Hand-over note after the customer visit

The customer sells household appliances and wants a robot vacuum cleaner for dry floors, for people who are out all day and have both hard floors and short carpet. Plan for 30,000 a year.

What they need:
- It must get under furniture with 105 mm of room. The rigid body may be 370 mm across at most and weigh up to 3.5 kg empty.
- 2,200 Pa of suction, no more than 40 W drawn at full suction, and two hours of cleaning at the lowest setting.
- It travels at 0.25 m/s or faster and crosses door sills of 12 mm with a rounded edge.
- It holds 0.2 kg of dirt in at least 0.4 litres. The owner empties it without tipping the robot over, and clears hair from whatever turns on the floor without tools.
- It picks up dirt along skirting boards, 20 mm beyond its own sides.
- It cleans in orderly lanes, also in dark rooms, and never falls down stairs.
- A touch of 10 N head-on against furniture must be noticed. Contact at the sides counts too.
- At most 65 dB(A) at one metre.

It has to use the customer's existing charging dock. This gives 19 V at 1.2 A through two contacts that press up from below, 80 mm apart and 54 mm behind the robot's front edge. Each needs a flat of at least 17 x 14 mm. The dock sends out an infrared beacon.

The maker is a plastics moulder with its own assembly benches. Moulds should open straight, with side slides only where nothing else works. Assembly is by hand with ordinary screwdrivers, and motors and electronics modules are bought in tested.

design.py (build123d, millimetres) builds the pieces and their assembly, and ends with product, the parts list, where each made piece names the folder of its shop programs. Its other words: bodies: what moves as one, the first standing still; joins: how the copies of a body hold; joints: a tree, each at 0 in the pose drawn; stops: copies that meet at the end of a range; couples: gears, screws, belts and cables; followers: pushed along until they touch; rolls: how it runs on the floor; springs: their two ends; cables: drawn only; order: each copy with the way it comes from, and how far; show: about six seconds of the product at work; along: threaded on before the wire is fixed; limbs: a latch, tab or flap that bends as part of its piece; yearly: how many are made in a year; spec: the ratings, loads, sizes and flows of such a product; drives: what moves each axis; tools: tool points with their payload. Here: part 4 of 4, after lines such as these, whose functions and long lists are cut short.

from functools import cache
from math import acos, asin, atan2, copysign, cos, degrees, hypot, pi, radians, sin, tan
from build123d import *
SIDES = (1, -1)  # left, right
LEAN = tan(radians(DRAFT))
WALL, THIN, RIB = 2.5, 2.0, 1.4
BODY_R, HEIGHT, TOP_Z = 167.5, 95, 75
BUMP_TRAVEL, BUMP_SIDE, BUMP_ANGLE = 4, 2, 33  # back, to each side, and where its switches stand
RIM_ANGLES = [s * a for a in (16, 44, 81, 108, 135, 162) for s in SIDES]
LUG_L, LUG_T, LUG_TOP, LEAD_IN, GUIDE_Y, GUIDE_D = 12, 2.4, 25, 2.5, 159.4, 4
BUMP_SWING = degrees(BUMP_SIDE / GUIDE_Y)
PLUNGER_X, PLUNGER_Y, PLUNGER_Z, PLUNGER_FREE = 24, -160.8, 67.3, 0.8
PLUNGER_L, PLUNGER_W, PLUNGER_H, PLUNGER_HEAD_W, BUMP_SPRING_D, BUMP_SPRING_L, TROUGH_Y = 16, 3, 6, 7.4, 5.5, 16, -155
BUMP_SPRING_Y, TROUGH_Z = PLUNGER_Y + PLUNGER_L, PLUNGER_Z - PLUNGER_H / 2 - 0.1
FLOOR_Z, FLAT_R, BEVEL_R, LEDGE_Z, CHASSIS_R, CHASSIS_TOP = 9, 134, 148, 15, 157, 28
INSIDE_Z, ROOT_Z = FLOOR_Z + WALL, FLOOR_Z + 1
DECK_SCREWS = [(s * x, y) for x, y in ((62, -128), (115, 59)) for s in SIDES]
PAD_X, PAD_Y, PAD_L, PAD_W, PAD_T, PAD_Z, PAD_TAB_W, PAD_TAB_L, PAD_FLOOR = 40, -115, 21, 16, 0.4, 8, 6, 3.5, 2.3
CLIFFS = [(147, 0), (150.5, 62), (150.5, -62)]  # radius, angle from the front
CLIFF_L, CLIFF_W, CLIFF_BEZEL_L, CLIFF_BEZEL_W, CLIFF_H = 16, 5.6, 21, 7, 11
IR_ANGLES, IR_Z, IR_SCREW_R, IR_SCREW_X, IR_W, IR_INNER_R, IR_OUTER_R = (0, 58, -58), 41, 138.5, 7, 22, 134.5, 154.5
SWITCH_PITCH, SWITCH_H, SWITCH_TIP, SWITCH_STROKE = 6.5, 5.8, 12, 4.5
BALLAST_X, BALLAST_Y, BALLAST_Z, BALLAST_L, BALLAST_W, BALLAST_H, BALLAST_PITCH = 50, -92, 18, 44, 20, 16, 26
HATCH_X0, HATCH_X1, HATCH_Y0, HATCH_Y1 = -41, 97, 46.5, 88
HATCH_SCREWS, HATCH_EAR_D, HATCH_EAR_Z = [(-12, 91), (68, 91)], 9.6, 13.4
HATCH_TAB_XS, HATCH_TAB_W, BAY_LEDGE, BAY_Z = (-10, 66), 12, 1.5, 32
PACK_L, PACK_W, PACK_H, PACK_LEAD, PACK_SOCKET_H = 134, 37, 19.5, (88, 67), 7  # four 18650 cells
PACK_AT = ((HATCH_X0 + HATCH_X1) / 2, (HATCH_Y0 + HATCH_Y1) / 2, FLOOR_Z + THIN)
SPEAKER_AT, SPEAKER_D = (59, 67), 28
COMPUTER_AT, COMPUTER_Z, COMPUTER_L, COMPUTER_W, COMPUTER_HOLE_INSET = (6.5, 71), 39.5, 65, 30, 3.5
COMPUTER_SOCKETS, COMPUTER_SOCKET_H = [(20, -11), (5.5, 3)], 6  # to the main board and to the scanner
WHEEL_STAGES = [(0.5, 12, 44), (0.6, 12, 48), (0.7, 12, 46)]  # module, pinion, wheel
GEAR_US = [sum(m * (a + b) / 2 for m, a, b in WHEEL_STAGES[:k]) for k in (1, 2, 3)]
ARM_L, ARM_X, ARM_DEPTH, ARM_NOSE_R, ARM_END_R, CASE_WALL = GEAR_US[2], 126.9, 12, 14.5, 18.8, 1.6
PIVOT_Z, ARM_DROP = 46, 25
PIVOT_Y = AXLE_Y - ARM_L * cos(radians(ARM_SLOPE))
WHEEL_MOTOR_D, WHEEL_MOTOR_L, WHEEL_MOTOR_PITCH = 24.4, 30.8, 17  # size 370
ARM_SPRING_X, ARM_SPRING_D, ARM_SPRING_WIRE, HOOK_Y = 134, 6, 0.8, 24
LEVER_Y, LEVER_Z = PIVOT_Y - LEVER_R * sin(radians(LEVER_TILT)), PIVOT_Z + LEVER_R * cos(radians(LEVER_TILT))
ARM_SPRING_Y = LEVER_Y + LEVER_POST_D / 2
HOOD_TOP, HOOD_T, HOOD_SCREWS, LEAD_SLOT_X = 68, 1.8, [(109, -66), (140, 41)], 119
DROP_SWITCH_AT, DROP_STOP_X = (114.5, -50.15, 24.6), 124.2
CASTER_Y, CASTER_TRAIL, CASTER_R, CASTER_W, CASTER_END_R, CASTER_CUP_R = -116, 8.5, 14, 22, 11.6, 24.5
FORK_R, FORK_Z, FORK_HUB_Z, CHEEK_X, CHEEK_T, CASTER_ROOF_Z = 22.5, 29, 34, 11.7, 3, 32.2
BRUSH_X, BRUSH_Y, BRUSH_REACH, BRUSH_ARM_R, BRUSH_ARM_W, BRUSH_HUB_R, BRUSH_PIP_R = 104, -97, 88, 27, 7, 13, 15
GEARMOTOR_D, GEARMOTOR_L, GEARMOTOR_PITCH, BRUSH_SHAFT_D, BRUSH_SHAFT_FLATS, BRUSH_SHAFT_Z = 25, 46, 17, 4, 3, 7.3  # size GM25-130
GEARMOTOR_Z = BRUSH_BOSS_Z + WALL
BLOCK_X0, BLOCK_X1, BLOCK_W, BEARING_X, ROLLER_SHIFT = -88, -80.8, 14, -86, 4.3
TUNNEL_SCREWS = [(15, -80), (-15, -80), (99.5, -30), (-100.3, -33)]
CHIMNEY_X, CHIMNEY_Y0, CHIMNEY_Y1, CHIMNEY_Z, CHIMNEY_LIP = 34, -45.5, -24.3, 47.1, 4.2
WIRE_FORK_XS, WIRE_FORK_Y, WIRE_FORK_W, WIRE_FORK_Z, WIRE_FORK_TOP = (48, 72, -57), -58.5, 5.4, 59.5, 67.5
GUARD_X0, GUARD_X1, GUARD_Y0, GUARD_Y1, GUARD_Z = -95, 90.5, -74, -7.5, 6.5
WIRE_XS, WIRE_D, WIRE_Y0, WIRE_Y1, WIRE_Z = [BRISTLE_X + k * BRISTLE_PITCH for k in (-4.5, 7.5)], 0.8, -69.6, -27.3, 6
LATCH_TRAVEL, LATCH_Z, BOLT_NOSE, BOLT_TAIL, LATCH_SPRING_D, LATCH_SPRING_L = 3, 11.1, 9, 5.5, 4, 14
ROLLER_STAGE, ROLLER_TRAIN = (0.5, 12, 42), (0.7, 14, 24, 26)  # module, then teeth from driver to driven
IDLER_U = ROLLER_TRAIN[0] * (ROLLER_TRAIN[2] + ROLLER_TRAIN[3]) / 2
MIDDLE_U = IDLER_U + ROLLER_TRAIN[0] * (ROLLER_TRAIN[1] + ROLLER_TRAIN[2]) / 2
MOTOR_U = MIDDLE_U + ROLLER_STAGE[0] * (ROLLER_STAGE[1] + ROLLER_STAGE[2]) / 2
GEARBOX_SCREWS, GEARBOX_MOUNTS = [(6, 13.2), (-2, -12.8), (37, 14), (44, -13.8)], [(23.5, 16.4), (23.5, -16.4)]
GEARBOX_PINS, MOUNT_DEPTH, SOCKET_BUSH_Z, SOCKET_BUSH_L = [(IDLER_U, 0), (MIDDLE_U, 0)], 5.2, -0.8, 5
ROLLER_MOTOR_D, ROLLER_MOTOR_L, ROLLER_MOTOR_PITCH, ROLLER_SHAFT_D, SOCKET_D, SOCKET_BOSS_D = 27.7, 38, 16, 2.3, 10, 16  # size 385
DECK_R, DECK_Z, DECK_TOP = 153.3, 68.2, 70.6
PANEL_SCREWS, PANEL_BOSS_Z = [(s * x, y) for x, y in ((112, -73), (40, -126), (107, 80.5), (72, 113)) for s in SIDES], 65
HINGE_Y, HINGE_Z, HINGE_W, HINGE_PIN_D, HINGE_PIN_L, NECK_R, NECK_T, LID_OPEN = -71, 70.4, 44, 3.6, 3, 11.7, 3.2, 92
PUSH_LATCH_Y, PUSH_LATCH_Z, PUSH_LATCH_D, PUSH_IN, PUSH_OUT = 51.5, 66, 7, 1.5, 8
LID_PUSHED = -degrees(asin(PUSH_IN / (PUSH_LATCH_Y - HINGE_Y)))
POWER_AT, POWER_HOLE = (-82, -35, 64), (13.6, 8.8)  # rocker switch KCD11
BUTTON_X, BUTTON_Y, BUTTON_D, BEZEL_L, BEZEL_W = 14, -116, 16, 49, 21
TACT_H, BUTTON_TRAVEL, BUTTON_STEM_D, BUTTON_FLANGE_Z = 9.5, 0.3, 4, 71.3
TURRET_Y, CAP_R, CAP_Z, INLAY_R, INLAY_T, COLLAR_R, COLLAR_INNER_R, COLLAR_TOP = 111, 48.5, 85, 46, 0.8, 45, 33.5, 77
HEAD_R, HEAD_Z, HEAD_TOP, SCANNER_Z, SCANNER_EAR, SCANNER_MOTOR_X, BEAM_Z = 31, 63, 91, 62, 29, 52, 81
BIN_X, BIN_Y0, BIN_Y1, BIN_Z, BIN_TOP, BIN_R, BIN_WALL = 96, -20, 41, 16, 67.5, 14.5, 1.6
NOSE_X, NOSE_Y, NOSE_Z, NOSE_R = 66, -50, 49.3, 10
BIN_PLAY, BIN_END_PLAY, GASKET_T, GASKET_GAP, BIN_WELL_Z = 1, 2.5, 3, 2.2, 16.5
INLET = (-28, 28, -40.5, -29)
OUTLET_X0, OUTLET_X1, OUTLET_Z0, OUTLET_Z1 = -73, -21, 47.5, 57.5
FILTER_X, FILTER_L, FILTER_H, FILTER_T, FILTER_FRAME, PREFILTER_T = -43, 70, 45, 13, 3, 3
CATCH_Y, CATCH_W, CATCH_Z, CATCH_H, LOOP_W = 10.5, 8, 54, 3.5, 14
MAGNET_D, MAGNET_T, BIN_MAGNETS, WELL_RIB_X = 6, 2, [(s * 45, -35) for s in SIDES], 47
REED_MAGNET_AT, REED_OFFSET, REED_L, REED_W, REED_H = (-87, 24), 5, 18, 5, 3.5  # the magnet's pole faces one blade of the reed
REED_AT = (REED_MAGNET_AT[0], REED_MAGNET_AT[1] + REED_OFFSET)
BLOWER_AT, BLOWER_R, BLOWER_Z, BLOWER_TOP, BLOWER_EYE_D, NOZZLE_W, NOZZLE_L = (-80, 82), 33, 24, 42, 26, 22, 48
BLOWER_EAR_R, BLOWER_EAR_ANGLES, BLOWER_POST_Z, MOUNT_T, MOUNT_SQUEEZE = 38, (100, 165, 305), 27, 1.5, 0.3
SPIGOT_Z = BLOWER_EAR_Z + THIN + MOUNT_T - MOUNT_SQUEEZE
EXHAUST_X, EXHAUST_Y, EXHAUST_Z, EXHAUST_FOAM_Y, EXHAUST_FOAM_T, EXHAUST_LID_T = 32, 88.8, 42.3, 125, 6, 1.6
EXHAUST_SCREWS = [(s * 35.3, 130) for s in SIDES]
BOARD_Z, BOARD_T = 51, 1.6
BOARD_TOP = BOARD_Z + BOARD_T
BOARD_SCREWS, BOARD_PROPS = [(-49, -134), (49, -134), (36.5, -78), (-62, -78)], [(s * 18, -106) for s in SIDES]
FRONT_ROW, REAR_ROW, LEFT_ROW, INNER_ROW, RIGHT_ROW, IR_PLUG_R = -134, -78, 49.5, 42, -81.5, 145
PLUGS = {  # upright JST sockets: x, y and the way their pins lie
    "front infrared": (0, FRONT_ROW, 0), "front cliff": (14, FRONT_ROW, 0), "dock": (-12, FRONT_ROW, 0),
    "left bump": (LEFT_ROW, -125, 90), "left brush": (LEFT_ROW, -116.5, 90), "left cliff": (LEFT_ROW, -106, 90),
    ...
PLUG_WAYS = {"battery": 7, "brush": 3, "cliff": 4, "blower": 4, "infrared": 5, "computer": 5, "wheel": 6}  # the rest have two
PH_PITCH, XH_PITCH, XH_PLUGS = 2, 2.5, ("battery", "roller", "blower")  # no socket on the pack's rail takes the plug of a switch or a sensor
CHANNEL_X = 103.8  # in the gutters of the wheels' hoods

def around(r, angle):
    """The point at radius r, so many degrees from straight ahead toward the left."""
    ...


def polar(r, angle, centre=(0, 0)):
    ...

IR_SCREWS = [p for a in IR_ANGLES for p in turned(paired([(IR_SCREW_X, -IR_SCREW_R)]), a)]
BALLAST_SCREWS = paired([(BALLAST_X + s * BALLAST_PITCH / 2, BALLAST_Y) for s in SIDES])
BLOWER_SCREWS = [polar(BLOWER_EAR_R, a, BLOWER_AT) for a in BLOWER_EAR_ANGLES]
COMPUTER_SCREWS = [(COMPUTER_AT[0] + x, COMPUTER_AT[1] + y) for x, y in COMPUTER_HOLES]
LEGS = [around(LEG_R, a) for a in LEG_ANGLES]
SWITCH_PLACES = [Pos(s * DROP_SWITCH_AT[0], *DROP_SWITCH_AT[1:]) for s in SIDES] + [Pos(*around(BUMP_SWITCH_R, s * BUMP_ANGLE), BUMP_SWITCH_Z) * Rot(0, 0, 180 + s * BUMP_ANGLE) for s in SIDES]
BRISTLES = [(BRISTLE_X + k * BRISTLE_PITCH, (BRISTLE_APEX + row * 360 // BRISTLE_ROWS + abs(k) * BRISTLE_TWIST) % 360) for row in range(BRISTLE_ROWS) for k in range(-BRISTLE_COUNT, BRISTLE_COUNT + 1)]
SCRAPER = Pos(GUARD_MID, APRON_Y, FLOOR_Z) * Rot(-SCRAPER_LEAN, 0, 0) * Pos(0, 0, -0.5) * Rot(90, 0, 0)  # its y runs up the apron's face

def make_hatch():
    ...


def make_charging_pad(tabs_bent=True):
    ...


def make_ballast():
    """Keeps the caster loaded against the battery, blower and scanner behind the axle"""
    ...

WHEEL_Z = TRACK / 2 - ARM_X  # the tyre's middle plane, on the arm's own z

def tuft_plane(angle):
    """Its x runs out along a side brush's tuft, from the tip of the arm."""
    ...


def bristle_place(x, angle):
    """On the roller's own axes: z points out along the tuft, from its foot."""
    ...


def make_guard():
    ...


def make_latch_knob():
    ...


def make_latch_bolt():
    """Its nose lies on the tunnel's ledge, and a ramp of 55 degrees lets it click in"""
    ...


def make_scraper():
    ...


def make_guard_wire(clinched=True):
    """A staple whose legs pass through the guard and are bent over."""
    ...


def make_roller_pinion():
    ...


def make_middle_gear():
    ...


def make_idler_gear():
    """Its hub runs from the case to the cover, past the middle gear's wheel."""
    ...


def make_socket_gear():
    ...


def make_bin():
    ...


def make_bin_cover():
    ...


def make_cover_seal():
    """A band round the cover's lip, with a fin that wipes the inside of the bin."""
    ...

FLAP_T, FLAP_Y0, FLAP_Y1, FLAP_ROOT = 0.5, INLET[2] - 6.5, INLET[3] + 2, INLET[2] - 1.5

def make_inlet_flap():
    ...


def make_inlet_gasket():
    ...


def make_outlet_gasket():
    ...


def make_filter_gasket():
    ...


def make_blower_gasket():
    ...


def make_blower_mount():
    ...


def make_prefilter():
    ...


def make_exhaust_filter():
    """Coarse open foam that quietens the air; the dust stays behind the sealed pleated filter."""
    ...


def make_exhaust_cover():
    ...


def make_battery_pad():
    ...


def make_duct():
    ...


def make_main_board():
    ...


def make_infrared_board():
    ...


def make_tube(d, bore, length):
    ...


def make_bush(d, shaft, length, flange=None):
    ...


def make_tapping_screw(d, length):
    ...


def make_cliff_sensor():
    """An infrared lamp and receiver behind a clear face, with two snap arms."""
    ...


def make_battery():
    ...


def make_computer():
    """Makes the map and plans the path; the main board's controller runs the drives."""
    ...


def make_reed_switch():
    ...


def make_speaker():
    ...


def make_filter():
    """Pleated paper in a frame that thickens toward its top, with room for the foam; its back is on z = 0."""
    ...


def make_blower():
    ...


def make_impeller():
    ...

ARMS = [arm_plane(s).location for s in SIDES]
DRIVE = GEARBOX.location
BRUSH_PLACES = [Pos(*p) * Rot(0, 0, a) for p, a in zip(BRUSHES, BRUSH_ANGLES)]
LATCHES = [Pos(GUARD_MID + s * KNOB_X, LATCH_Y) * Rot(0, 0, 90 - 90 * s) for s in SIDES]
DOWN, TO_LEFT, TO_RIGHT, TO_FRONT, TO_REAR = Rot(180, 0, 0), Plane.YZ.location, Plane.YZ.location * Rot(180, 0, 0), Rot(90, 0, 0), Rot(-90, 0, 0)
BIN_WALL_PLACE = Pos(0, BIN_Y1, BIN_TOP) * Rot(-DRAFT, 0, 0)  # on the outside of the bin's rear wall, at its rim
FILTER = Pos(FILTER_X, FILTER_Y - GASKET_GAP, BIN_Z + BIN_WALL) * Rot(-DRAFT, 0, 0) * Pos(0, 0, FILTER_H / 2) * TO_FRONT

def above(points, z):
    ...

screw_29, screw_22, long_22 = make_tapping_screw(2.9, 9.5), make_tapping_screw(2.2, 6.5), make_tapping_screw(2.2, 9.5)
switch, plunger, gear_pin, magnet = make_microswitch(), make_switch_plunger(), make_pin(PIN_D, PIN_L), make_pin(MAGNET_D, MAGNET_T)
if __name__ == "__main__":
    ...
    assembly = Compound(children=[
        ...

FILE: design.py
        DRIVE * Pos(MOTOR_U, 0) * make_roller_pinion(),  # Roller pinion-1
        DRIVE * Pos(MIDDLE_U, 0) * make_middle_gear(),  # Middle gear-1
        DRIVE * Pos(IDLER_U, 0) * make_idler_gear(),  # Idler gear-1
        DRIVE * make_socket_gear(),  # Socket gear-1
        DRIVE * Pos(MIDDLE_U, 0) * gear_pin,  # Middle gear pin-1
        DRIVE * Pos(IDLER_U, 0) * gear_pin,  # Idler pin-1
        DRIVE * Pos(0, 0, SOCKET_BUSH_Z) * make_bush(13, SOCKET_D, SOCKET_BUSH_L),  # Socket bush-1
        Location() * make_guard(),  # Roller guard-1
        SCRAPER * make_scraper(),  # Scraper-1
        *[Pos(x, 0, WIRE_Z) * make_guard_wire() for x in WIRE_XS],  # Guard wire
        *[place * make_latch_knob() for place in LATCHES],  # Latch knob
        *[place * make_latch_bolt() for place in LATCHES],  # Latch bolt
        *[place * Pos(0, 0, LATCH_Z + 0.1 + THIN) * screw_22 for place in LATCHES],  # Latch screw
        *[place * Pos(BOLT_TAIL, 0, LATCH_Z + 2.1) * TO_LEFT * make_tube(LATCH_SPRING_D, LATCH_SPRING_D - 0.8, LATCH_SPRING_L) for place in LATCHES],  # Latch spring
        Location() * make_bin(),  # Dust bin-1
        Location() * make_bin_cover(),  # Bin cover-1
        Location() * make_cover_seal(),  # Cover seal-1
        *[p * magnet for p in above(BIN_MAGNETS, NOSE_Z)],  # Bin magnet
        *[p * magnet for p in above(BIN_MAGNETS, NOSE_Z - 0.1 - MAGNET_T)],  # Seat magnet
        Pos(*REED_MAGNET_AT, BIN_Z) * magnet,  # Sensor magnet-1
        Pos(*REED_AT, INSIDE_Z) * make_reed_switch(),  # Bin sensor-1
        Pos(0, 0, NOSE_Z + BIN_WALL) * make_inlet_flap(),  # Inlet flap-1
        Pos(0, 0, CHIMNEY_Z) * make_inlet_gasket(),  # Inlet gasket-1
        BIN_WALL_PLACE * Pos((OUTLET_X0 + OUTLET_X1) / 2, 0, (OUTLET_Z0 + OUTLET_Z1) / 2 - BIN_TOP) * TO_REAR * make_outlet_gasket(),  # Outlet gasket-1
        FILTER * make_filter(),  # Pleated filter-1
        FILTER * Pos(0, 0, FILTER_T - PREFILTER_T) * make_prefilter(),  # Foam filter-1
        FILTER * Pos(0, 0, -GASKET_T) * make_filter_gasket(),  # Filter gasket-1
        Location() * make_duct(),  # Suction duct-1
        Pos(*BLOWER_AT) * make_blower(),  # Blower-1
        Pos(*BLOWER_AT) * make_impeller(),  # Blower impeller-1
        Pos(*BLOWER_AT, BLOWER_TOP) * make_blower_gasket(),  # Blower gasket-1
        *[p * make_blower_mount() for z in (BLOWER_POST_Z, SPIGOT_Z - MOUNT_T) for p in above(BLOWER_SCREWS, z)],  # Blower mount
        *[p * make_tube(7, 3.2, 0.5) for p in above(BLOWER_SCREWS, SPIGOT_Z)],  # Blower washer
        *[p * long_22 for p in above(BLOWER_SCREWS, SPIGOT_Z + 0.5)],  # Blower screw
        Pos(0, EXHAUST_FOAM_Y - EXHAUST_FOAM_T / 2, (INSIDE_Z + EXHAUST_Z) / 2) * TO_REAR * make_exhaust_filter(),  # Exhaust filter-1
        Location() * make_exhaust_cover(),  # Exhaust cover-1
        *[p * screw_22 for p in above(EXHAUST_SCREWS, EXHAUST_Z + EXHAUST_LID_T)],  # Exhaust screw
        Pos(*PACK_AT) * make_battery(),  # Battery-1
        Pos(*PACK_AT[:2], BAY_Z - 2) * make_battery_pad(),  # Battery pad-1
        Location() * make_hatch(),  # Battery hatch-1
        *[p * DOWN * screw_29 for p in above(HATCH_SCREWS, FLOOR_Z + WALL)],  # Hatch screw
        *[Pos(s * PAD_X, PAD_Y, PAD_Z) * make_charging_pad() for s in SIDES],  # Charging pad
        *[Pos(s * BALLAST_X, BALLAST_Y, BALLAST_Z) * make_ballast() for s in SIDES],  # Front weight
        *[p * make_tapping_screw(2.9, 22) for p in above(BALLAST_SCREWS, BALLAST_Z + BALLAST_H)],  # Weight screw
        *[Pos(*around(r, a), LEDGE_Z) * Rot(0, 0, a) * make_cliff_sensor() for r, a in CLIFFS],  # Cliff sensor
        Pos(*SPEAKER_AT, BAY_Z + WALL) * make_speaker(),  # Speaker-1
        Pos(*COMPUTER_AT, COMPUTER_Z) * make_computer(),  # Mapping computer-1
        *[p * screw_22 for p in above(COMPUTER_SCREWS, COMPUTER_Z + BOARD_T)],  # Computer screw
        Pos(0, 0, BOARD_Z) * make_main_board(),  # Main board-1
        *[p * screw_29 for p in above(BOARD_SCREWS, BOARD_TOP)],  # Board screw
        *[Pos(*around(IR_SCREW_R, a), IR_Z) * Rot(0, 0, a) * make_infrared_board() for a in IR_ANGLES],  # Infrared board
        *[p * screw_22 for p in above(IR_SCREWS, IR_Z + BOARD_T)],  # Infrared board screw
    ])


# ---------------------------------------------------------------- the product

GREY, LIGHT_GREY, BLACK, GREEN, LIME, WHITE = "#646e79 plastic", "#7e8791 plastic", "#242426 plastic", "#4fdc1c plastic", "#7db82e plastic", "white plastic"
POM = "acetal (POM)"


def made(name, material, finish, **more):
    return {name: {"folder": name.lower().replace(" ", "_"), "material": material, "finish": finish, **more}}


def unit(what, *parts):
    """The pieces of one bought unit: name, material, finish, grams and any tapped holes."""
    return {name: {"bought": what, "material": material, "finish": finish, "grams": grams, **({"threads": holes} if holes else {})} for name, material, finish, grams, *holes in parts}


def tapped(d, pitch, at, z0, z1):
    return {"male": False, "d": d, "pitch": pitch, "from": [*at, z0], "to": [*at, z1]}


def copies(name, count, first=1):
    return [f"{name}-{k}" for k in range(first, first + count)]


def way(place, axis=(0, 0, 1)):
    return [round(v, 6) for v in (place * Pos(*axis)).position - place.position]


def spot(place, *at):
    return list((place * Pos(*at)).position) if at else list(place.position)


def put(names, side, travel=40, **more):
    return {"put": [names] if isinstance(names, str) else names, "from": list(side), "travel": travel, **more}


def hinge(name, on, at, axis, **more):
    return {"name": name, "type": "hinge", "on": on, "moves": name, "at": list(at), "axis": list(axis), **more}


def slide(name, on, at, axis, travel, **more):
    return {"name": name, "type": "slide", "on": on, "moves": name, "at": list(at), "axis": list(axis), "range": travel, **more}


UP, UNDER, LEFT, RIGHT, FRONT, REAR = (0, 0, 1), (0, 0, -1), (1, 0, 0), (-1, 0, 0), (0, -1, 0), (0, 1, 0)
HANDS = [(1, 1, "left", "Left"), (2, -1, "right", "Right")]  # copy, side, names
SWITCHES = ["left drop switch", "right drop switch", "left bump switch", "right bump switch"]

pieces = {
    **made("Chassis", "ABS", BLACK), **made("Bumper shell", "ABS", GREY), **made("Boss ring", "ABS", GREY), **made("Rim ring", "ABS", "#4a4e58 plastic"),
    **made("Sensor window", "PC", "#141112 plastic"), **made("Rub strip", "TPE", "#333335 rubber"), **made("Bumper plunger", POM, WHITE), **made("Bumper spring", "stainless steel 304", "stainless steel"),
    **made("Deck", "ABS", BLACK), **made("Trim ring", "PC", GREEN), **made("Top panel", "ABS", GREY), **made("Lid", "ABS", GREY), **made("Push pad", "ABS", LIGHT_GREY),
    **made("Button bezel", "ABS", LIGHT_GREY), **made("Button", "PC", LIGHT_GREY),
    **made("Turret collar", "PC", GREEN), **made("Turret cap", "ABS", GREY), **made("Cap inlay", "PC", GREY),
    **made("Left arm case", "ABS", BLACK), **made("Right arm case", "ABS", BLACK), **made("Arm cover", "ABS", BLACK),
    **made("Wheel pinion", "PA6", WHITE), **made("First gear", POM, WHITE), **made("Second gear", "PA6", WHITE), **made("Output gear", POM, WHITE),
    **made("Wheel", "ABS", BLACK), **made("Tyre", "rubber NR", "black rubber"), **made("Left wheel hood", "ABS", BLACK), **made("Right wheel hood", "ABS", BLACK),
    **made("Wheel spring", "stainless steel 304", "stainless steel"),
    **made("Caster fork", POM, BLACK), **made("Caster roller", "PA6", BLACK), **made("Caster stem", "cold-heading steel C10C", "zinc steel"),
    **made("Side brush hub", "PP", LIME), **made("Roller tunnel", "ABS", BLACK), **made("Roller core", "ABS", "#303032 plastic"),
    **made("Roller drive cap", "ABS", LIME), **made("Roller idle cap", "ABS", LIME), **made("Bearing block", POM, BLACK),
    **made("Gearbox case", "ABS", BLACK), **made("Gearbox cover", "PA6", BLACK),
    **made("Roller pinion", "PA6", WHITE), **made("Middle gear", POM, WHITE), **made("Idler gear", "PA6", WHITE), **made("Socket gear", POM, WHITE),
    **made("Roller guard", "ABS", LIME), **made("Scraper", "rubber EPDM", "black rubber"), **made("Guard wire", "stainless steel 304", "stainless steel", set=True),
    **made("Latch knob", POM, BLACK), **made("Latch bolt", POM, BLACK), **made("Latch spring", "stainless steel 304", "stainless steel"),
    **made("Dust bin", "ABS", "clear"), **made("Bin cover", "ABS", "clear"), **made("Cover seal", "rubber EPDM", "black rubber"), **made("Inlet flap", "rubber EPDM", "black rubber"),
    **{k: v for name in ("Inlet gasket", "Outlet gasket", "Filter gasket", "Blower gasket", "Foam filter", "Exhaust filter", "Battery pad") for k, v in made(name, "foam", "dark grey foam").items()},
    **made("Blower mount", "rubber EPDM", "black rubber"), **made("Suction duct", "ABS", BLACK), **made("Exhaust cover", "ABS", BLACK), **made("Battery hatch", "ABS", BLACK),
    **made("Charging pad", "brass C260", "nickel", set=True), **made("Front weight", "mild steel S235", "zinc steel"),
    **made("Main board", "FR4", "green"), **made("Infrared board", "FR4", "green"),
    **{name: {"bought": "TAPPING 2.9x9.5"} for name in ("Deck screw", "Panel screw", "Scanner screw", "Wheel screw", "Hood screw", "Tunnel screw", "Hatch screw", "Board screw")},
    **{name: {"bought": "TAPPING 2.2x6.5"} for name in ("Arm screw", "Gearbox screw", "Gearbox mounting screw", "Latch screw", "Infrared board screw", "Exhaust screw", "Computer screw")},
    **{name: {"bought": "TAPPING 2.2x9.5"} for name in ("Rim screw", "Blower screw")},
    **{name: {"bought": size} for name, size in {
        "Turret screw": "TAPPING 2.2x19", "Switch screw": "TAPPING 2.2x13", "Weight screw": "TAPPING 2.9x22",
        # the machine screws have a nylon locking patch
        "Wheel motor screw": "ISO7045 M3x5", "Roller motor screw": "ISO7045 M2.5x5", "Gearmotor screw": "ISO10642 M3x6",
        **dict.fromkeys(("Gear pin", "Middle gear pin", "Idler pin"), "ISO2338 2x14"), "Blower washer": "ISO7089 M3", **dict.fromkeys(("Lid magnet", "Bin magnet", "Seat magnet", "Sensor magnet"), "MAGNET 6x2"),
        "Roller bearing inner ring": "BEARING 623", "Roller bearing outer ring": "BEARING 623", "Caster clip": "DIN6799 3.2",
    }.items()},
    **unit("knurled pin 3 x 10", ("Roller pin", "steel", "steel", 0.55)),
    **unit("steel axle 3 x 30, knurled at one end", ("Caster axle", "steel", "nickel", 1.7)),
    **unit("sintered bronze bush 8 x 11 x 8", ("Axle bush", "sintered bronze", "bronze", 2.4)),
    **unit("sintered bronze flanged bush 4 x 7 x 12, oiled", ("Caster bush", "sintered bronze", "bronze", 2.5)),
    **unit("sintered bronze bush 5 x 8 x 4", ("Stub bush", "sintered bronze", "bronze", 0.8)),
    **unit("sintered bronze bush 10 x 13 x 5", ("Socket bush", "sintered bronze", "bronze", 1.8)),
    **unit("brushed DC motor 370, 12 V 4800 rpm, knurled shaft, with Hall encoder and suppression capacitors", ("Wheel motor", "steel", "zinc steel", 56, *[tapped(3, 0.5, (0, s * WHEEL_MOTOR_PITCH / 2), 0, -4) for s in SIDES]), ("Wheel motor rotor", "steel", "steel", 3)),
    **unit("brushed DC motor 385, 14.4 V 8 W 8000 rpm, knurled shaft, with suppression capacitors", ("Roller motor", "steel", "zinc steel", 78, *[tapped(2.5, 0.45, (0, s * ROLLER_MOTOR_PITCH / 2), 0, -4) for s in SIDES]), ("Roller motor rotor", "steel", "steel", 1.5)),
    **unit("geared DC motor GM25-130, 12 V 1 W, 45:1, 150 rpm, short shaft with two flats and a groove, with suppression capacitors", ("Side brush gearmotor", "steel", "zinc steel", 56, *[tapped(3, 0.5, (s * GEARMOTOR_PITCH / 2, 0), 0, 5) for s in SIDES]), ("Side brush shaft", "steel", "steel", 1.2)),
    **unit("brushless motor 14.4 V 20 W with centrifugal blower 2200 Pa at 20,000 rpm, ball bearings, driver and speed output", ("Blower", "PBT-GF30", BLACK, 115), ("Blower impeller", "PBT-GF30", WHITE, 25)),
    **unit("360 degree laser scanner 5 V 2 W, with belt motor and optical encoder", ("Laser scanner base", "ABS", BLACK, 105), ("Laser scanner head", "ABS", "#141414 plastic", 65)),
    **unit("microswitch 30 V 0.1 A, with sprung plunger: 4.5 of travel, switches at 0.6", ("Microswitch", "PBT-GF30", BLACK, 0.9), ("Microswitch plunger", POM, "red plastic", 0.1)),
    **unit("tact switch 6 x 6 x 9.5, 1.6 N", ("Tact switch", "PA6", BLACK, 0.3), ("Tact switch stem", "PA6", BLACK, 0.1)),
    **unit("Li-ion battery 4S1P 18650, 14.4 V 2.6 Ah, with protection board and thermistor", ("Battery", "PVC", "blue plastic", 198)),
    **unit("infrared cliff sensor 3.3 V, snap-in", ("Cliff sensor", "PC", "#4c4c50 plastic", 1.5)),
    **unit("reed switch in a flat case 18 x 5 x 3.5, normally open, with leads", ("Bin sensor", "PBT-GF30", BLACK, 1)),
    **unit("Linux computer module 65 x 30, four Cortex-A7 cores, 256 MB RAM, 512 MB flash, two UARTs, 5 V 1.5 W", ("Mapping computer", "FR4", "green", 11)),
    **unit("speaker 28 mm, 32 ohm 0.5 W", ("Speaker", "steel", BLACK, 6)),
    **unit("rocker switch KCD11, 3 A, snap-in", ("Power switch", "PA6", BLACK, 2)),
    **unit("magnetic push-push latch 7 mm, 8 of stroke, snap-in", ("Push latch", POM, BLACK, 2), ("Push latch plunger", "steel", "nickel", 1.1)),
    **unit("pleated HEPA filter 70 x 45 x 13", ("Pleated filter", "paper", "white", 12)),
    **unit("bundle of nylon bristles 0.2 x 70", ("Side brush tuft", "PA6", "#141414 plastic", 0.25)),
    **unit("bundle of nylon bristles 0.15 x 14.4", ("Roller tuft", "PA6", "#1c1c1c plastic", 0.04)),
}
pieces["Side brush tuft"]["flexible"] = pieces["Roller tuft"]["flexible"] = True

bodies = {
    "frame": ["Chassis-1"],
    "bumper": ["Bumper shell-1", "Boss ring-1", "Rim ring-1", *copies("Rim screw", len(RIM_ANGLES)), "Sensor window-1", "Rub strip-1"],
    "lid": ["Lid-1", "Push pad-1", "Lid magnet-1"],
    "push latch": ["Push latch plunger-1"],
    "bin": ["Dust bin-1", "Bin cover-1", "Cover seal-1", *copies("Bin magnet", 2), "Sensor magnet-1", "Inlet flap-1", "Outlet gasket-1", "Pleated filter-1", "Foam filter-1", "Filter gasket-1"],
    "scanner": ["Laser scanner head-1"],
    "blower": ["Blower impeller-1"],
    "caster": ["Caster fork-1", "Caster stem-1", "Caster clip-1", "Caster axle-1"],
    "caster roller": ["Caster roller-1"],
    "roller": ["Roller core-1", *copies("Roller tuft", len(BRISTLES)), "Roller drive cap-1", "Roller idle cap-1", "Roller pin-1", "Roller bearing inner ring-1", "Socket gear-1"],
    "idler gear": ["Idler gear-1"],
    "middle gear": ["Middle gear-1"],
    "roller rotor": ["Roller motor rotor-1", "Roller pinion-1"],
    **{name: [f"Microswitch plunger-{k + 1}"] for k, name in enumerate(SWITCHES)},
}

joins = [
    # the strip, the inlay, the gaskets, the bin's sensor and the speaker are on adhesive tape; the inlay peels off its screws
    ["Boss ring-1", "Bumper shell-1", "glue"], ["Sensor window-1", "Bumper shell-1", "glue"], ["Rub strip-1", "Bumper shell-1", "glue"],
    ["Push pad-1", "Lid-1", "glue"], ["Lid magnet-1", "Lid-1", "glue"], ["Cap inlay-1", "Turret cap-1", "glue"],
    ["Push latch-1", "Deck-1", "snap"], ["Power switch-1", "Deck-1", "snap"], ["Suction duct-1", "Deck-1", "weld"],
    ["Caster stem-1", "Caster fork-1", "press"], ["Caster axle-1", "Caster fork-1", "press"], ["Caster bush-1", "Chassis-1", "press"],
    ["Roller drive cap-1", "Roller core-1", "glue"], ["Roller idle cap-1", "Roller core-1", "glue"], ["Roller pin-1", "Roller idle cap-1", "press"],
    ["Roller bearing inner ring-1", "Roller pin-1", "press"], ["Roller bearing outer ring-1", "Bearing block-1", "press"],
    ["Roller pinion-1", "Roller motor rotor-1", "press"], ["Socket bush-1", "Gearbox case-1", "press"], ["Middle gear pin-1", "Gearbox case-1", "press"], ["Idler pin-1", "Gearbox case-1", "press"],
    ["Scraper-1", "Roller guard-1", "glue"], ["Bin cover-1", "Dust bin-1", "snap"], ["Inlet flap-1", "Dust bin-1", "glue"], ["Outlet gasket-1", "Dust bin-1", "glue"],
    ["Inlet gasket-1", "Roller tunnel-1", "glue"], ["Blower gasket-1", "Blower-1", "glue"], ["Filter gasket-1", "Pleated filter-1", "glue"], ["Cover seal-1", "Bin cover-1", "glue"],
    ["Battery pad-1", "Chassis-1", "glue"], ["Speaker-1", "Chassis-1", "glue"], ["Bin sensor-1", "Chassis-1", "glue"], ["Sensor magnet-1", "Dust bin-1", "glue"],
    *[[c, "Chassis-1", "snap"] for c in copies("Cliff sensor", len(CLIFFS))],
    *[[c, "Roller core-1", "press"] for c in copies("Roller tuft", len(BRISTLES))],  # driven in with a wire staple
]

joints = [
    {
        "name": "bumper", "type": "turn-slide", "on": "frame", "moves": "bumper", "at": [0, GUIDE_Y, LUG_TOP - 5], "axis": list(REAR), "about": list(UP),
        "range": {"slide": [0, BUMP_TRAVEL], "turn": [-BUMP_SWING, BUMP_SWING]}, "after": {"bumper.slide": BUMP_SIDE},
    },
    hinge("lid", "frame", (0, HINGE_Y, HINGE_Z), LEFT, range=[LID_PUSHED, LID_OPEN], holds_by=["Lid magnet-1", "Push latch plunger-1"]),
    slide("push latch", "frame", (0, PUSH_LATCH_Y, PUSH_LATCH_Z), UNDER, [-PUSH_OUT, PUSH_IN], holds_by=["Push latch plunger-1", "Push latch-1"]),
    slide("bin", "frame", (0, CATCH_Y, BIN_TOP), UP, [0, 65], after={"lid": LID_OPEN}, comes_out=True, holds_by="hand"),  # on its stop, two pairs of magnets hold it down as well
    hinge("scanner", "frame", (0, TURRET_Y, HEAD_Z), UP),
    hinge("blower", "frame", (*BLOWER_AT, BLOWER_Z), UNDER),
    hinge("caster", "frame", (0, CASTER_Y, FORK_HUB_Z), UP),
    hinge("caster roller", "caster", (0, CASTER_Y + CASTER_TRAIL, CASTER_R), LEFT),
    hinge("roller", "frame", spot(DRIVE), LEFT),
    *[hinge(name, "frame", spot(DRIVE, u, 0, 5), LEFT) for name, u in (("idler gear", IDLER_U), ("middle gear", MIDDLE_U), ("roller rotor", MOTOR_U))],
    *[slide(name, "frame", spot(place, 0, 5, SWITCH_H / 2), way(place, FRONT), [0, SWITCH_STROKE], holds_by=[f"Microswitch plunger-{k + 1}", f"Microswitch-{k + 1}"]) for k, (name, place) in enumerate(zip(SWITCHES, SWITCH_PLACES))],
]

couples = [
    {"follows": "idler gear", "drive": "roller", "ratio": -ROLLER_TRAIN[3] / ROLLER_TRAIN[2], "between": ["Idler gear-1", "Socket gear-1"]},
    {"follows": "middle gear", "drive": "idler gear", "ratio": -ROLLER_TRAIN[2] / ROLLER_TRAIN[1], "between": ["Middle gear-1", "Idler gear-1"]},
    {"follows": "roller rotor", "drive": "middle gear", "ratio": -ROLLER_STAGE[2] / ROLLER_STAGE[1], "between": ["Roller pinion-1", "Middle gear-1"]},
]

drives = [
    {"joint": "roller", "by": ["Roller motor-1", "Roller motor rotor-1"], "rated": 0.05, "peak": 0.2, "speed": 7200},
    {"joint": "scanner", "by": ["Laser scanner base-1", "Laser scanner head-1"], "rated": 0.004, "peak": 0.015, "speed": 1980},
    {"joint": "blower", "by": ["Blower-1", "Blower impeller-1"], "rated": 0.009, "peak": 0.02, "speed": 120000},
]

stops = [
    *[{"joint": "bumper.slide", "at": at, "between": ["Rim ring-1", "Chassis-1"]} for at in (0, BUMP_TRAVEL)],
    {"joint": "lid", "at": LID_PUSHED, "between": ["Lid magnet-1", "Push latch plunger-1"]},
    {"joint": "lid", "at": LID_OPEN, "between": ["Lid-1", "Deck-1"]},
    {"joint": "bin", "at": 0, "between": ["Dust bin-1", "Chassis-1"]},
]

followers, springs, arm_steps = [{"joint": "push latch", "between": ["Push latch plunger-1", "Lid magnet-1"], "toward": -1}], [], []
for n, s, hand, Hand in HANDS:
    arm, case, inward, outward = ARMS[n - 1], f"{Hand} arm case-1", (-s, 0, 0), (s, 0, 0)
    pins, tufts = copies("Gear pin", 2, 2 * n - 1), copies("Side brush tuft", 3, 3 * n - 2)
    bodies |= {
        f"{hand} arm": [case, f"Arm cover-{n}", *copies("Arm screw", 3, 3 * n - 2), f"Wheel motor-{n}", *copies("Wheel motor screw", 2, 2 * n - 1), *pins, f"Axle bush-{n}", f"Stub bush-{n}"],
        f"{hand} wheel": [f"Wheel-{n}", f"Tyre-{n}", f"Wheel screw-{n}", f"Output gear-{n}"],
        f"{hand} second gear": [f"Second gear-{n}"],
        f"{hand} first gear": [f"First gear-{n}"],
        f"{hand} rotor": [f"Wheel motor rotor-{n}", f"Wheel pinion-{n}"],
        f"{hand} side brush": [f"Side brush hub-{n}", f"Side brush shaft-{n}", *tufts],
        f"{hand} button": [f"Button-{n}", f"Tact switch stem-{n}"],
        f"{hand} plunger": [f"Bumper plunger-{n}"],
        f"{hand} latch": [f"Latch knob-{n}", f"Latch bolt-{n}", f"Latch screw-{n}"],
    }
    joins += [
        *[[c, case, "press"] for c in (*pins, f"Axle bush-{n}")], [f"Stub bush-{n}", f"Arm cover-{n}", "press"],
        [f"Wheel pinion-{n}", f"Wheel motor rotor-{n}", "press"], [f"Tyre-{n}", f"Wheel-{n}", "press"],
        [f"Side brush hub-{n}", f"Side brush shaft-{n}", "snap"],
        *[[c, f"Side brush hub-{n}", "press"] for c in tufts],  # driven in with a wire staple
        [f"Bin magnet-{n}", "Dust bin-1", "glue"], [f"Seat magnet-{n}", "Roller tunnel-1", "glue"],
        [f"Guard wire-{n}", "Roller guard-1", "stake"], [f"Charging pad-{n}", "Chassis-1", "stake"], [f"Tact switch-{n}", "Main board-1", "solder"],
    ]
    joints += [
        hinge(f"{hand} arm", "frame", spot(arm), RIGHT, range=[0, ARM_DROP], lifted=True, after={f"{hand} side brush": -20}),
        *[hinge(f"{hand} {name}", f"{hand} arm", spot(arm, u, 0, z), LEFT) for name, u, z in (("wheel", ARM_L, WHEEL_Z), ("second gear", GEAR_US[1], 7), ("first gear", GEAR_US[0], 7), ("rotor", 0, 0))],
        hinge(f"{hand} side brush", "frame", (s * BRUSH_X, BRUSH_Y, GEARMOTOR_Z), (0, 0, -s)),
        slide(f"{hand} button", "frame", (s * BUTTON_X, BUTTON_Y, DECK_Z), UNDER, [0, BUTTON_TRAVEL], holds_by=[f"Tact switch stem-{n}", f"Tact switch-{n}"]),
        slide(f"{hand} latch", "frame", spot(LATCHES[n - 1], 0, 0, LATCH_Z), outward, [0, LATCH_TRAVEL]),
        slide(f"{hand} plunger", "frame", (s * PLUNGER_X, BUMP_SPRING_Y, PLUNGER_Z), REAR, [-PLUNGER_FREE, BUMP_TRAVEL + 0.3]),
    ]
    train = [("rotor", "Wheel pinion"), ("first gear", "First gear"), ("second gear", "Second gear"), ("wheel", "Output gear")]
    couples += [{"follows": f"{hand} {a[0]}", "drive": f"{hand} {b[0]}", "ratio": -large / small, "between": [f"{a[1]}-{n}", f"{b[1]}-{n}"]} for a, b, (_, small, large) in zip(train, train[1:], WHEEL_STAGES)][::-1]
    drives += [
        {"joint": f"{hand} wheel", "by": [f"Wheel motor-{n}", f"Wheel motor rotor-{n}"], "rated": 0.13, "peak": 0.45, "speed": 510},
        {"joint": f"{hand} side brush", "by": [f"Side brush gearmotor-{n}", f"Side brush shaft-{n}"], "rated": 0.03, "peak": 0.12, "speed": 900},
    ]
    stops += [
        {"joint": f"{hand} arm", "at": 0, "between": [case, f"{Hand} wheel hood-1"]},
        {"joint": f"{hand} arm", "at": ARM_DROP, "between": [case, "Chassis-1"]},
        *[{"joint": f"{hand} latch", "at": at, "between": [f"Latch knob-{n}", "Roller guard-1"]} for at in (0, LATCH_TRAVEL)],
        *[{"joint": f"{hand} plunger", "at": at, "between": [f"Bumper plunger-{n}", "Deck-1"]} for at in (-PLUNGER_FREE, BUMP_TRAVEL + 0.3)],
        {"joint": f"{hand} button", "at": BUTTON_TRAVEL, "between": [f"Tact switch stem-{n}", f"Tact switch-{n}"]},
    ]
    followers += [
        {"joint": f"{hand} drop switch", "between": [f"Microswitch plunger-{n}", case], "toward": -1},
        {"joint": f"{hand} bump switch", "between": [f"Microswitch plunger-{n + 2}", "Bumper shell-1"], "toward": -1},
        {"joint": f"{hand} plunger", "between": [f"Bumper plunger-{n}", "Bumper shell-1"], "toward": -1},
    ]
    springs += [
        {"copy": f"Wheel spring-{n}", "from": [f"{hand} arm", [s * ARM_SPRING_X, ARM_SPRING_Y, LEVER_Z]], "to": ["frame", [s * ARM_SPRING_X, HOOK_Y, LEVER_Z]]},
        {"copy": f"Bumper spring-{n}", "from": [f"{hand} plunger", [s * PLUNGER_X, BUMP_SPRING_Y, PLUNGER_Z]], "to": ["frame", [s * PLUNGER_X, BUMP_SPRING_Y + BUMP_SPRING_L, PLUNGER_Z]]},
        {"copy": f"Latch spring-{n}", "from": [f"{hand} latch", spot(LATCHES[n - 1], BOLT_TAIL, 0, LATCH_Z + 2.1)], "to": ["frame", spot(LATCHES[n - 1], BOLT_TAIL + LATCH_SPRING_L, 0, LATCH_Z + 2.1)]},
    ]
    arm_steps += [
        {"group": f"{hand} arm cover", "steps": [{"put": [f"Arm cover-{n}"]}, put(f"Stub bush-{n}", inward, 10)]},
        {"group": f"{hand} wheel", "steps": [{"put": [f"Wheel-{n}"]}, put(f"Tyre-{n}", outward, 25)]},
        {"group": f"{hand} arm", "steps": [
            {"put": [case]}, put([f"Axle bush-{n}", *pins], outward, 25), put([f"Wheel motor-{n}", f"Wheel motor rotor-{n}"], inward), put(copies("Wheel motor screw", 2, 2 * n - 1), outward, 20),
            put(f"Wheel pinion-{n}", outward, 15), put([f"First gear-{n}", f"Output gear-{n}"], outward, 30), put(f"Second gear-{n}", outward, 15),
            put(f"@{hand} arm cover", outward, 15), put(copies("Arm screw", 3, 3 * n - 2), outward, 15), put(f"@{hand} wheel", inward), put(f"Wheel screw-{n}", inward, 20),
        ]},
        {"group": f"{hand} side brush", "steps": [{"put": [f"Side brush hub-{n}"]}, *[put(c, way(BRUSH_PLACES[n - 1] * tuft_plane(120 * k), LEFT), 12) for k, c in enumerate(tufts)]]},
    ]

order = [
    *arm_steps,
    {"group": "gearbox", "steps": [
        {"put": ["Gearbox case-1"]}, put(["Socket bush-1", "Idler pin-1", "Middle gear pin-1"], LEFT, 20), put(["Roller motor-1", "Roller motor rotor-1"], RIGHT, 20), put(copies("Roller motor screw", 2), LEFT, 20),
        put("Roller pinion-1", LEFT, 15), put(["Middle gear-1", "Socket gear-1"], LEFT, 20), put("Idler gear-1", LEFT, 15), put("Gearbox cover-1", LEFT, 15), put(copies("Gearbox screw", len(GEARBOX_SCREWS)), LEFT, 15),
    ]},
    {"group": "roller drive", "steps": [{"put": ["Roller tunnel-1"]}, put("@gearbox", LEFT, 60), put(copies("Gearbox mounting screw", 2), LEFT, 25), put(["Inlet gasket-1", *copies("Seat magnet", 2)], UP, 10)]},
    {"group": "idle end", "steps": [{"put": ["Bearing block-1"]}, put(["Roller bearing outer ring-1", "Roller bearing inner ring-1"], LEFT, 10)]},
    {"group": "roller", "steps": [
        {"put": ["Roller core-1"]},
        *[put([f"Roller tuft-{k + 1}" for k, b in enumerate(BRISTLES) if b[1] == a], way(bristle_place(0, a)), 6) for a in sorted({b[1] for b in BRISTLES})],
        put("Roller drive cap-1", LEFT, 12), put("Roller idle cap-1", RIGHT, 12), put("Roller pin-1", RIGHT, 16), put("@idle end", RIGHT, 10),
    ]},
    {"group": "guard", "steps": [{"put": ["Roller guard-1"]}, put(copies("Guard wire", 2), UNDER, 8), put("Scraper-1", way(SCRAPER, FRONT), 10), put(copies("Latch knob", 2), UNDER, 12)]},
    {"group": "caster", "steps": [{"put": ["Caster fork-1"]}, put("Caster stem-1", UNDER, 45), put("Caster roller-1", UNDER, 25), put("Caster axle-1", LEFT, 40)]},
    {"group": "board", "steps": [{"put": ["Main board-1"]}, *[put([f"Tact switch-{n}", f"Tact switch stem-{n}"], UP, 10) for n in (1, 2)]]},
    {"group": "lid", "steps": [{"put": ["Lid-1"]}, put("Push pad-1", UP, 5), put("Lid magnet-1", UNDER, 6)]},
    {"group": "filter", "steps": [{"put": ["Pleated filter-1"]}, put("Filter gasket-1", way(FILTER, UNDER), 5), put("Foam filter-1", way(FILTER), 8)]},
    {"group": "bin cover", "steps": [{"put": ["Bin cover-1"]}, put("Cover seal-1", UNDER, 20)]},
    {"group": "bin", "steps": [
        {"put": ["Dust bin-1"]}, put("Inlet flap-1", UP, 25), put([*copies("Bin magnet", 2), "Sensor magnet-1"], UNDER, 6), put("Outlet gasket-1", REAR, 10),
        put("@filter", way(FILTER, REAR), 55), put("@bin cover", UP, 20),
    ]},
    {"group": "top", "steps": [
        {"put": ["Deck-1"]}, put("Suction duct-1", (0, LEAN, -1), 60),
        put(["Push latch-1", "Push latch plunger-1"], UP, 35), put("Power switch-1", UP, 30), put(copies("Bumper plunger", 2), UP, 12), put(copies("Bumper spring", 2), UP, 12), put("Trim ring-1", UP, 10), put(["Turret collar-1", *copies("Button", 2)], UP, 30), put("Button bezel-1", UP, 10),
        put("@bin", UP, 60), put("@lid", UP, 30), put("Top panel-1", UP, 30), put(copies("Panel screw", len(PANEL_SCREWS)), UNDER, 20),
        put(["Laser scanner base-1", "Laser scanner head-1"], UNDER, 60), put(copies("Scanner screw", 4), UNDER, 30),
    ]},
    {"group": "shell", "steps": [{"put": ["Bumper shell-1"]}, put("Boss ring-1", UNDER, 15), put(["Sensor window-1", "Rub strip-1"], FRONT, 110)]},
    {"put": ["Chassis-1"]},
    put([*copies("Charging pad", 2), *copies("Cliff sensor", len(CLIFFS)), "Battery pad-1"], UNDER, 30),
    put("Caster bush-1", UNDER, 45), put("@caster", UNDER, 45), put("Caster clip-1", RIGHT, 9),
    put([*copies("Front weight", 2), "Speaker-1", "Bin sensor-1", "Mapping computer-1", *copies("Blower mount", 3)], UP, 45), put([*copies("Weight screw", 4), *copies("Computer screw", 4)], UP),
    *[put([f"Microswitch-{n}", f"Microswitch plunger-{n}"], UP) for n in (1, 2, 3, 4)], put(copies("Switch screw", 4), UP),
    *[put([f"Side brush gearmotor-{n}", f"Side brush shaft-{n}"], UP, 50) for n in (1, 2)], put(copies("Gearmotor screw", 4), UNDER, 12),
    put(copies("Infrared board", len(IR_ANGLES)), UP, 20), put(copies("Infrared board screw", len(IR_SCREWS)), UP, 20),

    put("@roller drive", UP, 60), put(copies("Tunnel screw", len(TUNNEL_SCREWS)), UP),
    put(["@left arm", "@right arm"], UP, 70), put(["Left wheel hood-1", "Right wheel hood-1"], UP), put(copies("Hood screw", 4), UP, 30), put(copies("Wheel spring", 2), UP, 12),
    put(["Blower-1", "Blower impeller-1"], UP), put(copies("Blower mount", 3, 4), UP, 25), put(copies("Blower washer", 3), UP, 25), put(copies("Blower screw", 3), UP, 25), put(["Blower gasket-1", "Exhaust filter-1"], UP, 35),
    put("Exhaust cover-1", UP, 10), put(copies("Exhaust screw", 2), UP, 15),
    {"put": ["@roller"], "path": [[-ROLLER_SHIFT, 0, 0], [0, 0, -45]]},
    {"put": ["@guard"], "turn": {"at": [0, GUARD_Y0, INSIDE_Z], "axis": list(RIGHT), "angle": 15}, "path": [[0, 3.2, -1], [0, 0, -25]]},
    put(copies("Latch bolt", 2), UP, 60), put(copies("Latch screw", 2), UP, 60), put(copies("Latch spring", 2), UP, 60),
    put("@board", UP, 25), put(copies("Board screw", len(BOARD_SCREWS)), UP, 20),
    put("@top", UP, 70), put(copies("Deck screw", len(DECK_SCREWS)), UNDER),
    put("@shell", UP, 85), put("Rim ring-1", UNDER, 30), put(copies("Rim screw", len(RIM_ANGLES)), UNDER, 15),
    put("Turret cap-1", UP, 25), put(copies("Turret screw", len(LEGS)), UP, 30), put("Cap inlay-1", UP, 5),
    put(["@left side brush", "@right side brush"], UNDER, 15),
    put("Battery-1", UNDER, 30),
    {"put": ["Battery hatch-1"], "turn": {"at": [0, HATCH_Y0, INSIDE_Z], "axis": list(RIGHT), "angle": 15}, "path": [[0, 3, -1], [0, 0, -20]]},
    put(copies("Hatch screw", 2), UNDER, 15),
]


def wire(d, colour, path, onto="frame"):
    """Through the points, with bends of three diameters' radius."""
    runs = [(b - a).normalized() for a, b in zip(path, path[1:])]
    marks = [(path[0], runs[0])]
    for corner, before, after in zip(path[1:], runs, runs[1:]):
        lead = 3.1 * d * tan(radians(before.get_angle(after)) / 2)
        marks += [(corner - before * lead, before), (corner + after * lead, after)]
    held = marks if onto == "frame" else marks[:-3]  # the last bends hang free
    return {"d": d, "finish": f"{colour} plastic", "through": [*[["frame", list(p), list(run)] for p, run in held], [onto, list(path[-1]), list(runs[-1])]]}


def cable(d, colours, plug, level, *points, pins=(1, 2), apart=(1.3, 0), onto="frame"):
    """Wires side by side from a socket of the main board up to a level, and on through the points; at the end they part to their terminals."""
    x, y, angle = PLUGS[plug]
    path = [Vector(*(*p, level)[:3]) for p in ((x, y, BOARD_TOP), (x, y), *points)]
    middle, pitch = (PLUG_WAYS.get(plug.split()[-1], 2) + 1) / 2, XH_PITCH if plug in XH_PLUGS else PH_PITCH
    wires = []
    for s, colour, number in zip(SIDES, colours.split(), pins):
        pin, beside, terminal = Vector(polar((number - middle) * pitch, angle)), Vector(1, 1, 1) * (s * 0.36 * d), Vector(apart) * s
        wires.append(wire(d, colour, [*[p + pin for p in path[:2]], *[p + beside for p in path[2:-2]], path[-2] + Vector(terminal.X, terminal.Y), path[-1] + terminal], onto))
    return wires


def down_to(x, y, z):
    return (x, y), (x, y, z)


def past_hinge(x, y):
    """Out between the lid's gooseneck and the roller's motor."""
    return (x, REAR_ROW), (x, y)


def gutter(side, y0, y1):
    return (side * CHANNEL_X, y0), (side * CHANNEL_X, y1)


# Rails: pack 14.4 V (12 to 16.8), 3 A running and 6.8 A with every drive at its limit, over three XH contacts a pole (9 A), a 7 A fuse
# and a 35 A MOSFET, whose gate the power switch works; 5 V 1.3 A from the step-down converter; 3.3 V 0.4 A from the regulator behind it.
# Dock 19 V, from the pads through a diode into the 1.07 A charger. That runs only while the controller pulses its enable, which it does
# between 0 and 45 C of the pack's thermistor, until the current has fallen to 0.1 A or for four hours. The step-down converter is fed
# through a diode each from the pack rail and from the dock, so the controller also runs to charge a pack that has cut itself off.
#   wheel motors: pack, a DRV8870 bridge each, limited to 1.1 A; their Hall encoders: 3.3 V, timer inputs; one 6-way cable each
#   roller motor: pack, a DRV8870 bridge limited to 2.2 A; a pair on an XH plug.  Side brushes: pack, MOSFETs with diodes and shunts; a pair each on a 3-way plug
#   blower: pack, its own driver, PWM out and speed in; 4-way cable on an XH plug.  Speaker: 5 V, MOSFET; a pair
#   mapping computer: 5 V, UART; 5-way cable.  Scanner with its motor: 5 V, UART and PWM from the computer; 5-way cable
#   cliff sensors (4-way), infrared boards (5-way): 3.3 V, analogue inputs.  Bump, drop and bin switches: pulled-up inputs; a pair each
# Either button, a cliff or a missing bin stops the drives. A drop switch eases its wheel's torque, and stops the drives if it stays
# pressed. The power switch cuts the pack rail.
TOPMOST, HIGH, LOW, LOWEST, UNDER_BOARD, OVER_CLIFF = 67, 65.2, 62.8, 61.2, 38, 33  # levels that the cables run on
PAD_TAB_X, PAD_TAB_Z = PAD_X - (PAD_L - PAD_TAB_L) / 2, PAD_Z + PAD_FLOOR + PAD_T
POWER_TAB = (POWER_AT[0], POWER_AT[1] - 1.8, POWER_AT[2] - 13)
ENCODER_X, ENCODER_TOP = ARM_X - WHEEL_MOTOR_L - 1.6, PIVOT_Z + WHEEL_MOTOR_D / 2 - 1.5
SERVICE_LOOP = [(97, 72), (97, 102), (84, 102)]  # lets the pack come out of its bay to be unplugged
COMPUTER_IN, COMPUTER_OUT = [(COMPUTER_AT[0] + x, COMPUTER_AT[1] + y, COMPUTER_Z + BOARD_T + COMPUTER_SOCKET_H) for x, y in COMPUTER_SOCKETS]
SCANNER_IN, SLACK_X, SLACK_Y, SLACK_Z = (COMPUTER_OUT[0], TURRET_Y - 21, 49.5), 66, 81, 53
SCANNER_LOOP = [(*COMPUTER_OUT[:2], SLACK_Z), (SLACK_X, COMPUTER_OUT[1], SLACK_Z), (SLACK_X, SLACK_Y, SLACK_Z), (SCANNER_IN[0], SLACK_Y, SCANNER_IN[2])]  # lets the scanner be plugged in before the deck comes down
cables = [
    *cable(1.4, "red black", "battery", HIGH, *past_hinge(35, WIRE_FORK_Y - 0.8), *gutter(1, WIRE_FORK_Y - 0.8, 53), *SERVICE_LOOP, *down_to(*PACK_LEAD, PACK_AT[2] + PACK_H + PACK_SOCKET_H), pins=(2, 6), apart=(0, 2 * XH_PITCH)),
    *cable(1, "red black", "switch", HIGH, (-48, -70), (-48, WIRE_FORK_Y + 1), (-68, WIRE_FORK_Y + 1), (POWER_TAB[0], -54, POWER_TAB[2]), (POWER_TAB[0], -44, POWER_TAB[2]), POWER_TAB, apart=(2.6, 0)),
    *cable(1.2, "red black", "dock", HIGH, *down_to(-12, -145, UNDER_BOARD), (-14, -131, UNDER_BOARD), (0, PAD_Y, UNDER_BOARD), (0, PAD_Y, PAD_TAB_Z), apart=(PAD_TAB_X, 0)),
    *cable(1, "red black", "computer", LOW, *past_hinge(37.3, WIRE_FORK_Y - 1), *gutter(1, WIRE_FORK_Y - 1, 50), (80, 52), *down_to(*COMPUTER_IN), apart=(2, 0)),
    *[wire(0.8, colour, [Vector(COMPUTER_OUT) + (s, 0), *[Vector(p) + (s, 0, s / 2) for p in SCANNER_LOOP], Vector(SCANNER_IN) + (s, 0)]) for s, colour in zip(SIDES, ("red", "black"))],
    *cable(0.8, "white black", "speaker", LOWEST, *past_hinge(37.3, WIRE_FORK_Y), *gutter(1, WIRE_FORK_Y, 48), *down_to(SPEAKER_AT[0] + 13.2, SPEAKER_AT[1], BAY_Z + WALL + 4.5), apart=(0, 1.5)),
    *cable(1.4, "red black", "roller", HIGH, *down_to(*spot(DRIVE, MOTOR_U, 0, -ROLLER_MOTOR_L - 1.4)), apart=way(DRIVE, (0, ROLLER_MOTOR_D / 2 - 2.6, 0))),
    *cable(1.2, "red black", "blower", HIGH, (-75, -61), *gutter(-1, -58, 50), (-CHANNEL_X, 50, 19.5), (-CHANNEL_X, 62, 19.5), (*polar(15, 225, BLOWER_AT), 19.5), apart=(1.2, -1.2)),
    *cable(0.8, "white black", "bin", LOWEST, (-80, -70), *gutter(-1, -60, 53), (-CHANNEL_X, 53, 13.3), (REED_AT[0], 53, 13.3), (REED_AT[0], REED_AT[1] + REED_L / 2, 13.3), apart=(1, 0)),
    *cable(1, "white black", "front infrared", HIGH, *down_to(0, -IR_PLUG_R, IR_Z + BOARD_T)),
    *cable(1, "yellow black", "front cliff", HIGH, *down_to(14, -CLIFFS[0][0], OVER_CLIFF), *[(*around(*CLIFFS[0]), z) for z in (OVER_CLIFF, LEDGE_Z + CLIFF_H)]),
]
for n, s, hand, _ in HANDS:
    lead_z, bump = DROP_SWITCH_AT[2] + SWITCH_H / 2, SWITCH_PLACES[n + 1]
    cables += [
        *cable(1.1, "blue white", f"{hand} wheel", LOW, *(past_hinge(34.5, WIRE_FORK_Y + 1.3) if s > 0 else [(-50, WIRE_FORK_Y + 1.3)]), (s * 78, WIRE_FORK_Y + 1.3), (s * ENCODER_X, -52, HIGH), (s * ENCODER_X, PIVOT_Y, HIGH), (s * ENCODER_X, PIVOT_Y, ENCODER_TOP), apart=(0, 1.3), onto=f"{hand} arm"),
        *cable(1, "red black", f"{hand} brush", TOPMOST, *down_to(s * BRUSH_X, BRUSH_Y, GEARMOTOR_Z + GEARMOTOR_L + 2.5), apart=(5, 0)),
        *cable(0.8, "white black", f"{hand} bump", HIGH, *([(62, -120)] if s > 0 else []), *down_to(*spot(bump, 0, -3.6, SWITCH_H / 2 + 0.25)), apart=way(bump, (4.5, 0, 0))),
        *cable(0.8, "white black", f"{hand} drop", LOW, *([(86, -100)] if s > 0 else []), *down_to(s * 104, -79, lead_z), (s * LEAD_SLOT_X, -64, lead_z), (s * LEAD_SLOT_X, DROP_SWITCH_AT[1] - 4.2, lead_z), apart=(0.9, 0)),
        *cable(1, "white black", f"{hand} infrared", HIGH, *down_to(*around(IR_PLUG_R, IR_ANGLES[n]), IR_Z + BOARD_T)),
        *cable(1, "yellow black", f"{hand} cliff", LOW, (s * BRUSH_X, -106), *down_to(s * 122, -92, OVER_CLIFF), *[(*around(*CLIFFS[n]), z) for z in (OVER_CLIFF, LEDGE_Z + CLIFF_H)]),
    ]

SPINNING = {"left side brush": 720, "right side brush": 720, "roller": 1440, "scanner": 1080, "blower": 2880}
AIR = {"of": "air", "in": [0, (INLET[2] + INLET[3]) / 2, CHIMNEY_Z - 4], "out": [0, EXHAUST_FOAM_Y - EXHAUST_FOAM_T, BLOWER_Z], "open": {"inlet flap": 60}}

product = {
    "name": "Robot vacuum cleaner with laser scanner",
    "yearly": 30000,
    "pieces": pieces, "bodies": bodies, "joins": joins, "joints": joints, "stops": stops, "couples": couples, "followers": followers, "springs": springs, "drives": drives,
    "limbs": [{"name": "inlet flap", "of": "Inlet flap-1", "box": [[INLET[0] - 4, FLAP_ROOT, -1], [INLET[1] + 4, FLAP_Y1 + 1, 2]], "at": [0, FLAP_ROOT, NOSE_Z + BIN_WALL + FLAP_T], "axis": list(LEFT), "range": [0, 60]}],
    "rolls": {"along": list(FRONT), "wheels": [["left wheel", "Tyre-1"], ["right wheel", "Tyre-2"], ["caster roller", "Caster roller-1"]]},
    "tools": [{"on": "Dust bin-1", "at": [0, CATCH_Y, BIN_Z + BIN_WALL], "payload_kg": 0.2}],  # a bin full of dirt
    "cables": cables,
    "order": order,
    "show": [
        {"move": {"left button": BUTTON_TRAVEL}, "seconds": 0.3},
        {"move": {"left button": 0, "roll": 350, **SPINNING}, "seconds": 3, "steady": True},
        {"move": {"bumper.slide": BUMP_SIDE}, "seconds": 0.1},
        *[{"move": {"bumper.turn": turn}, "seconds": 0.2} for turn in (BUMP_SWING, 0)],
        {"move": {"bumper.slide": BUMP_TRAVEL}, "seconds": 0.1},
        {"move": {"bumper.slide": 0, "roll": 200, **{k: 1.5 * v for k, v in SPINNING.items()}}, "seconds": 1.4, "steady": True},
        {"move": {"lid": LID_OPEN}, "seconds": 0.8},
        {"move": {"bin": 60}, "seconds": 0.7},
    ],
    "spec": {"size": [None, None, HEIGHT], "grams": 3000, "volts": 14.4, "watts": 40, "run_hours": 2, "flows": [AIR]},
}
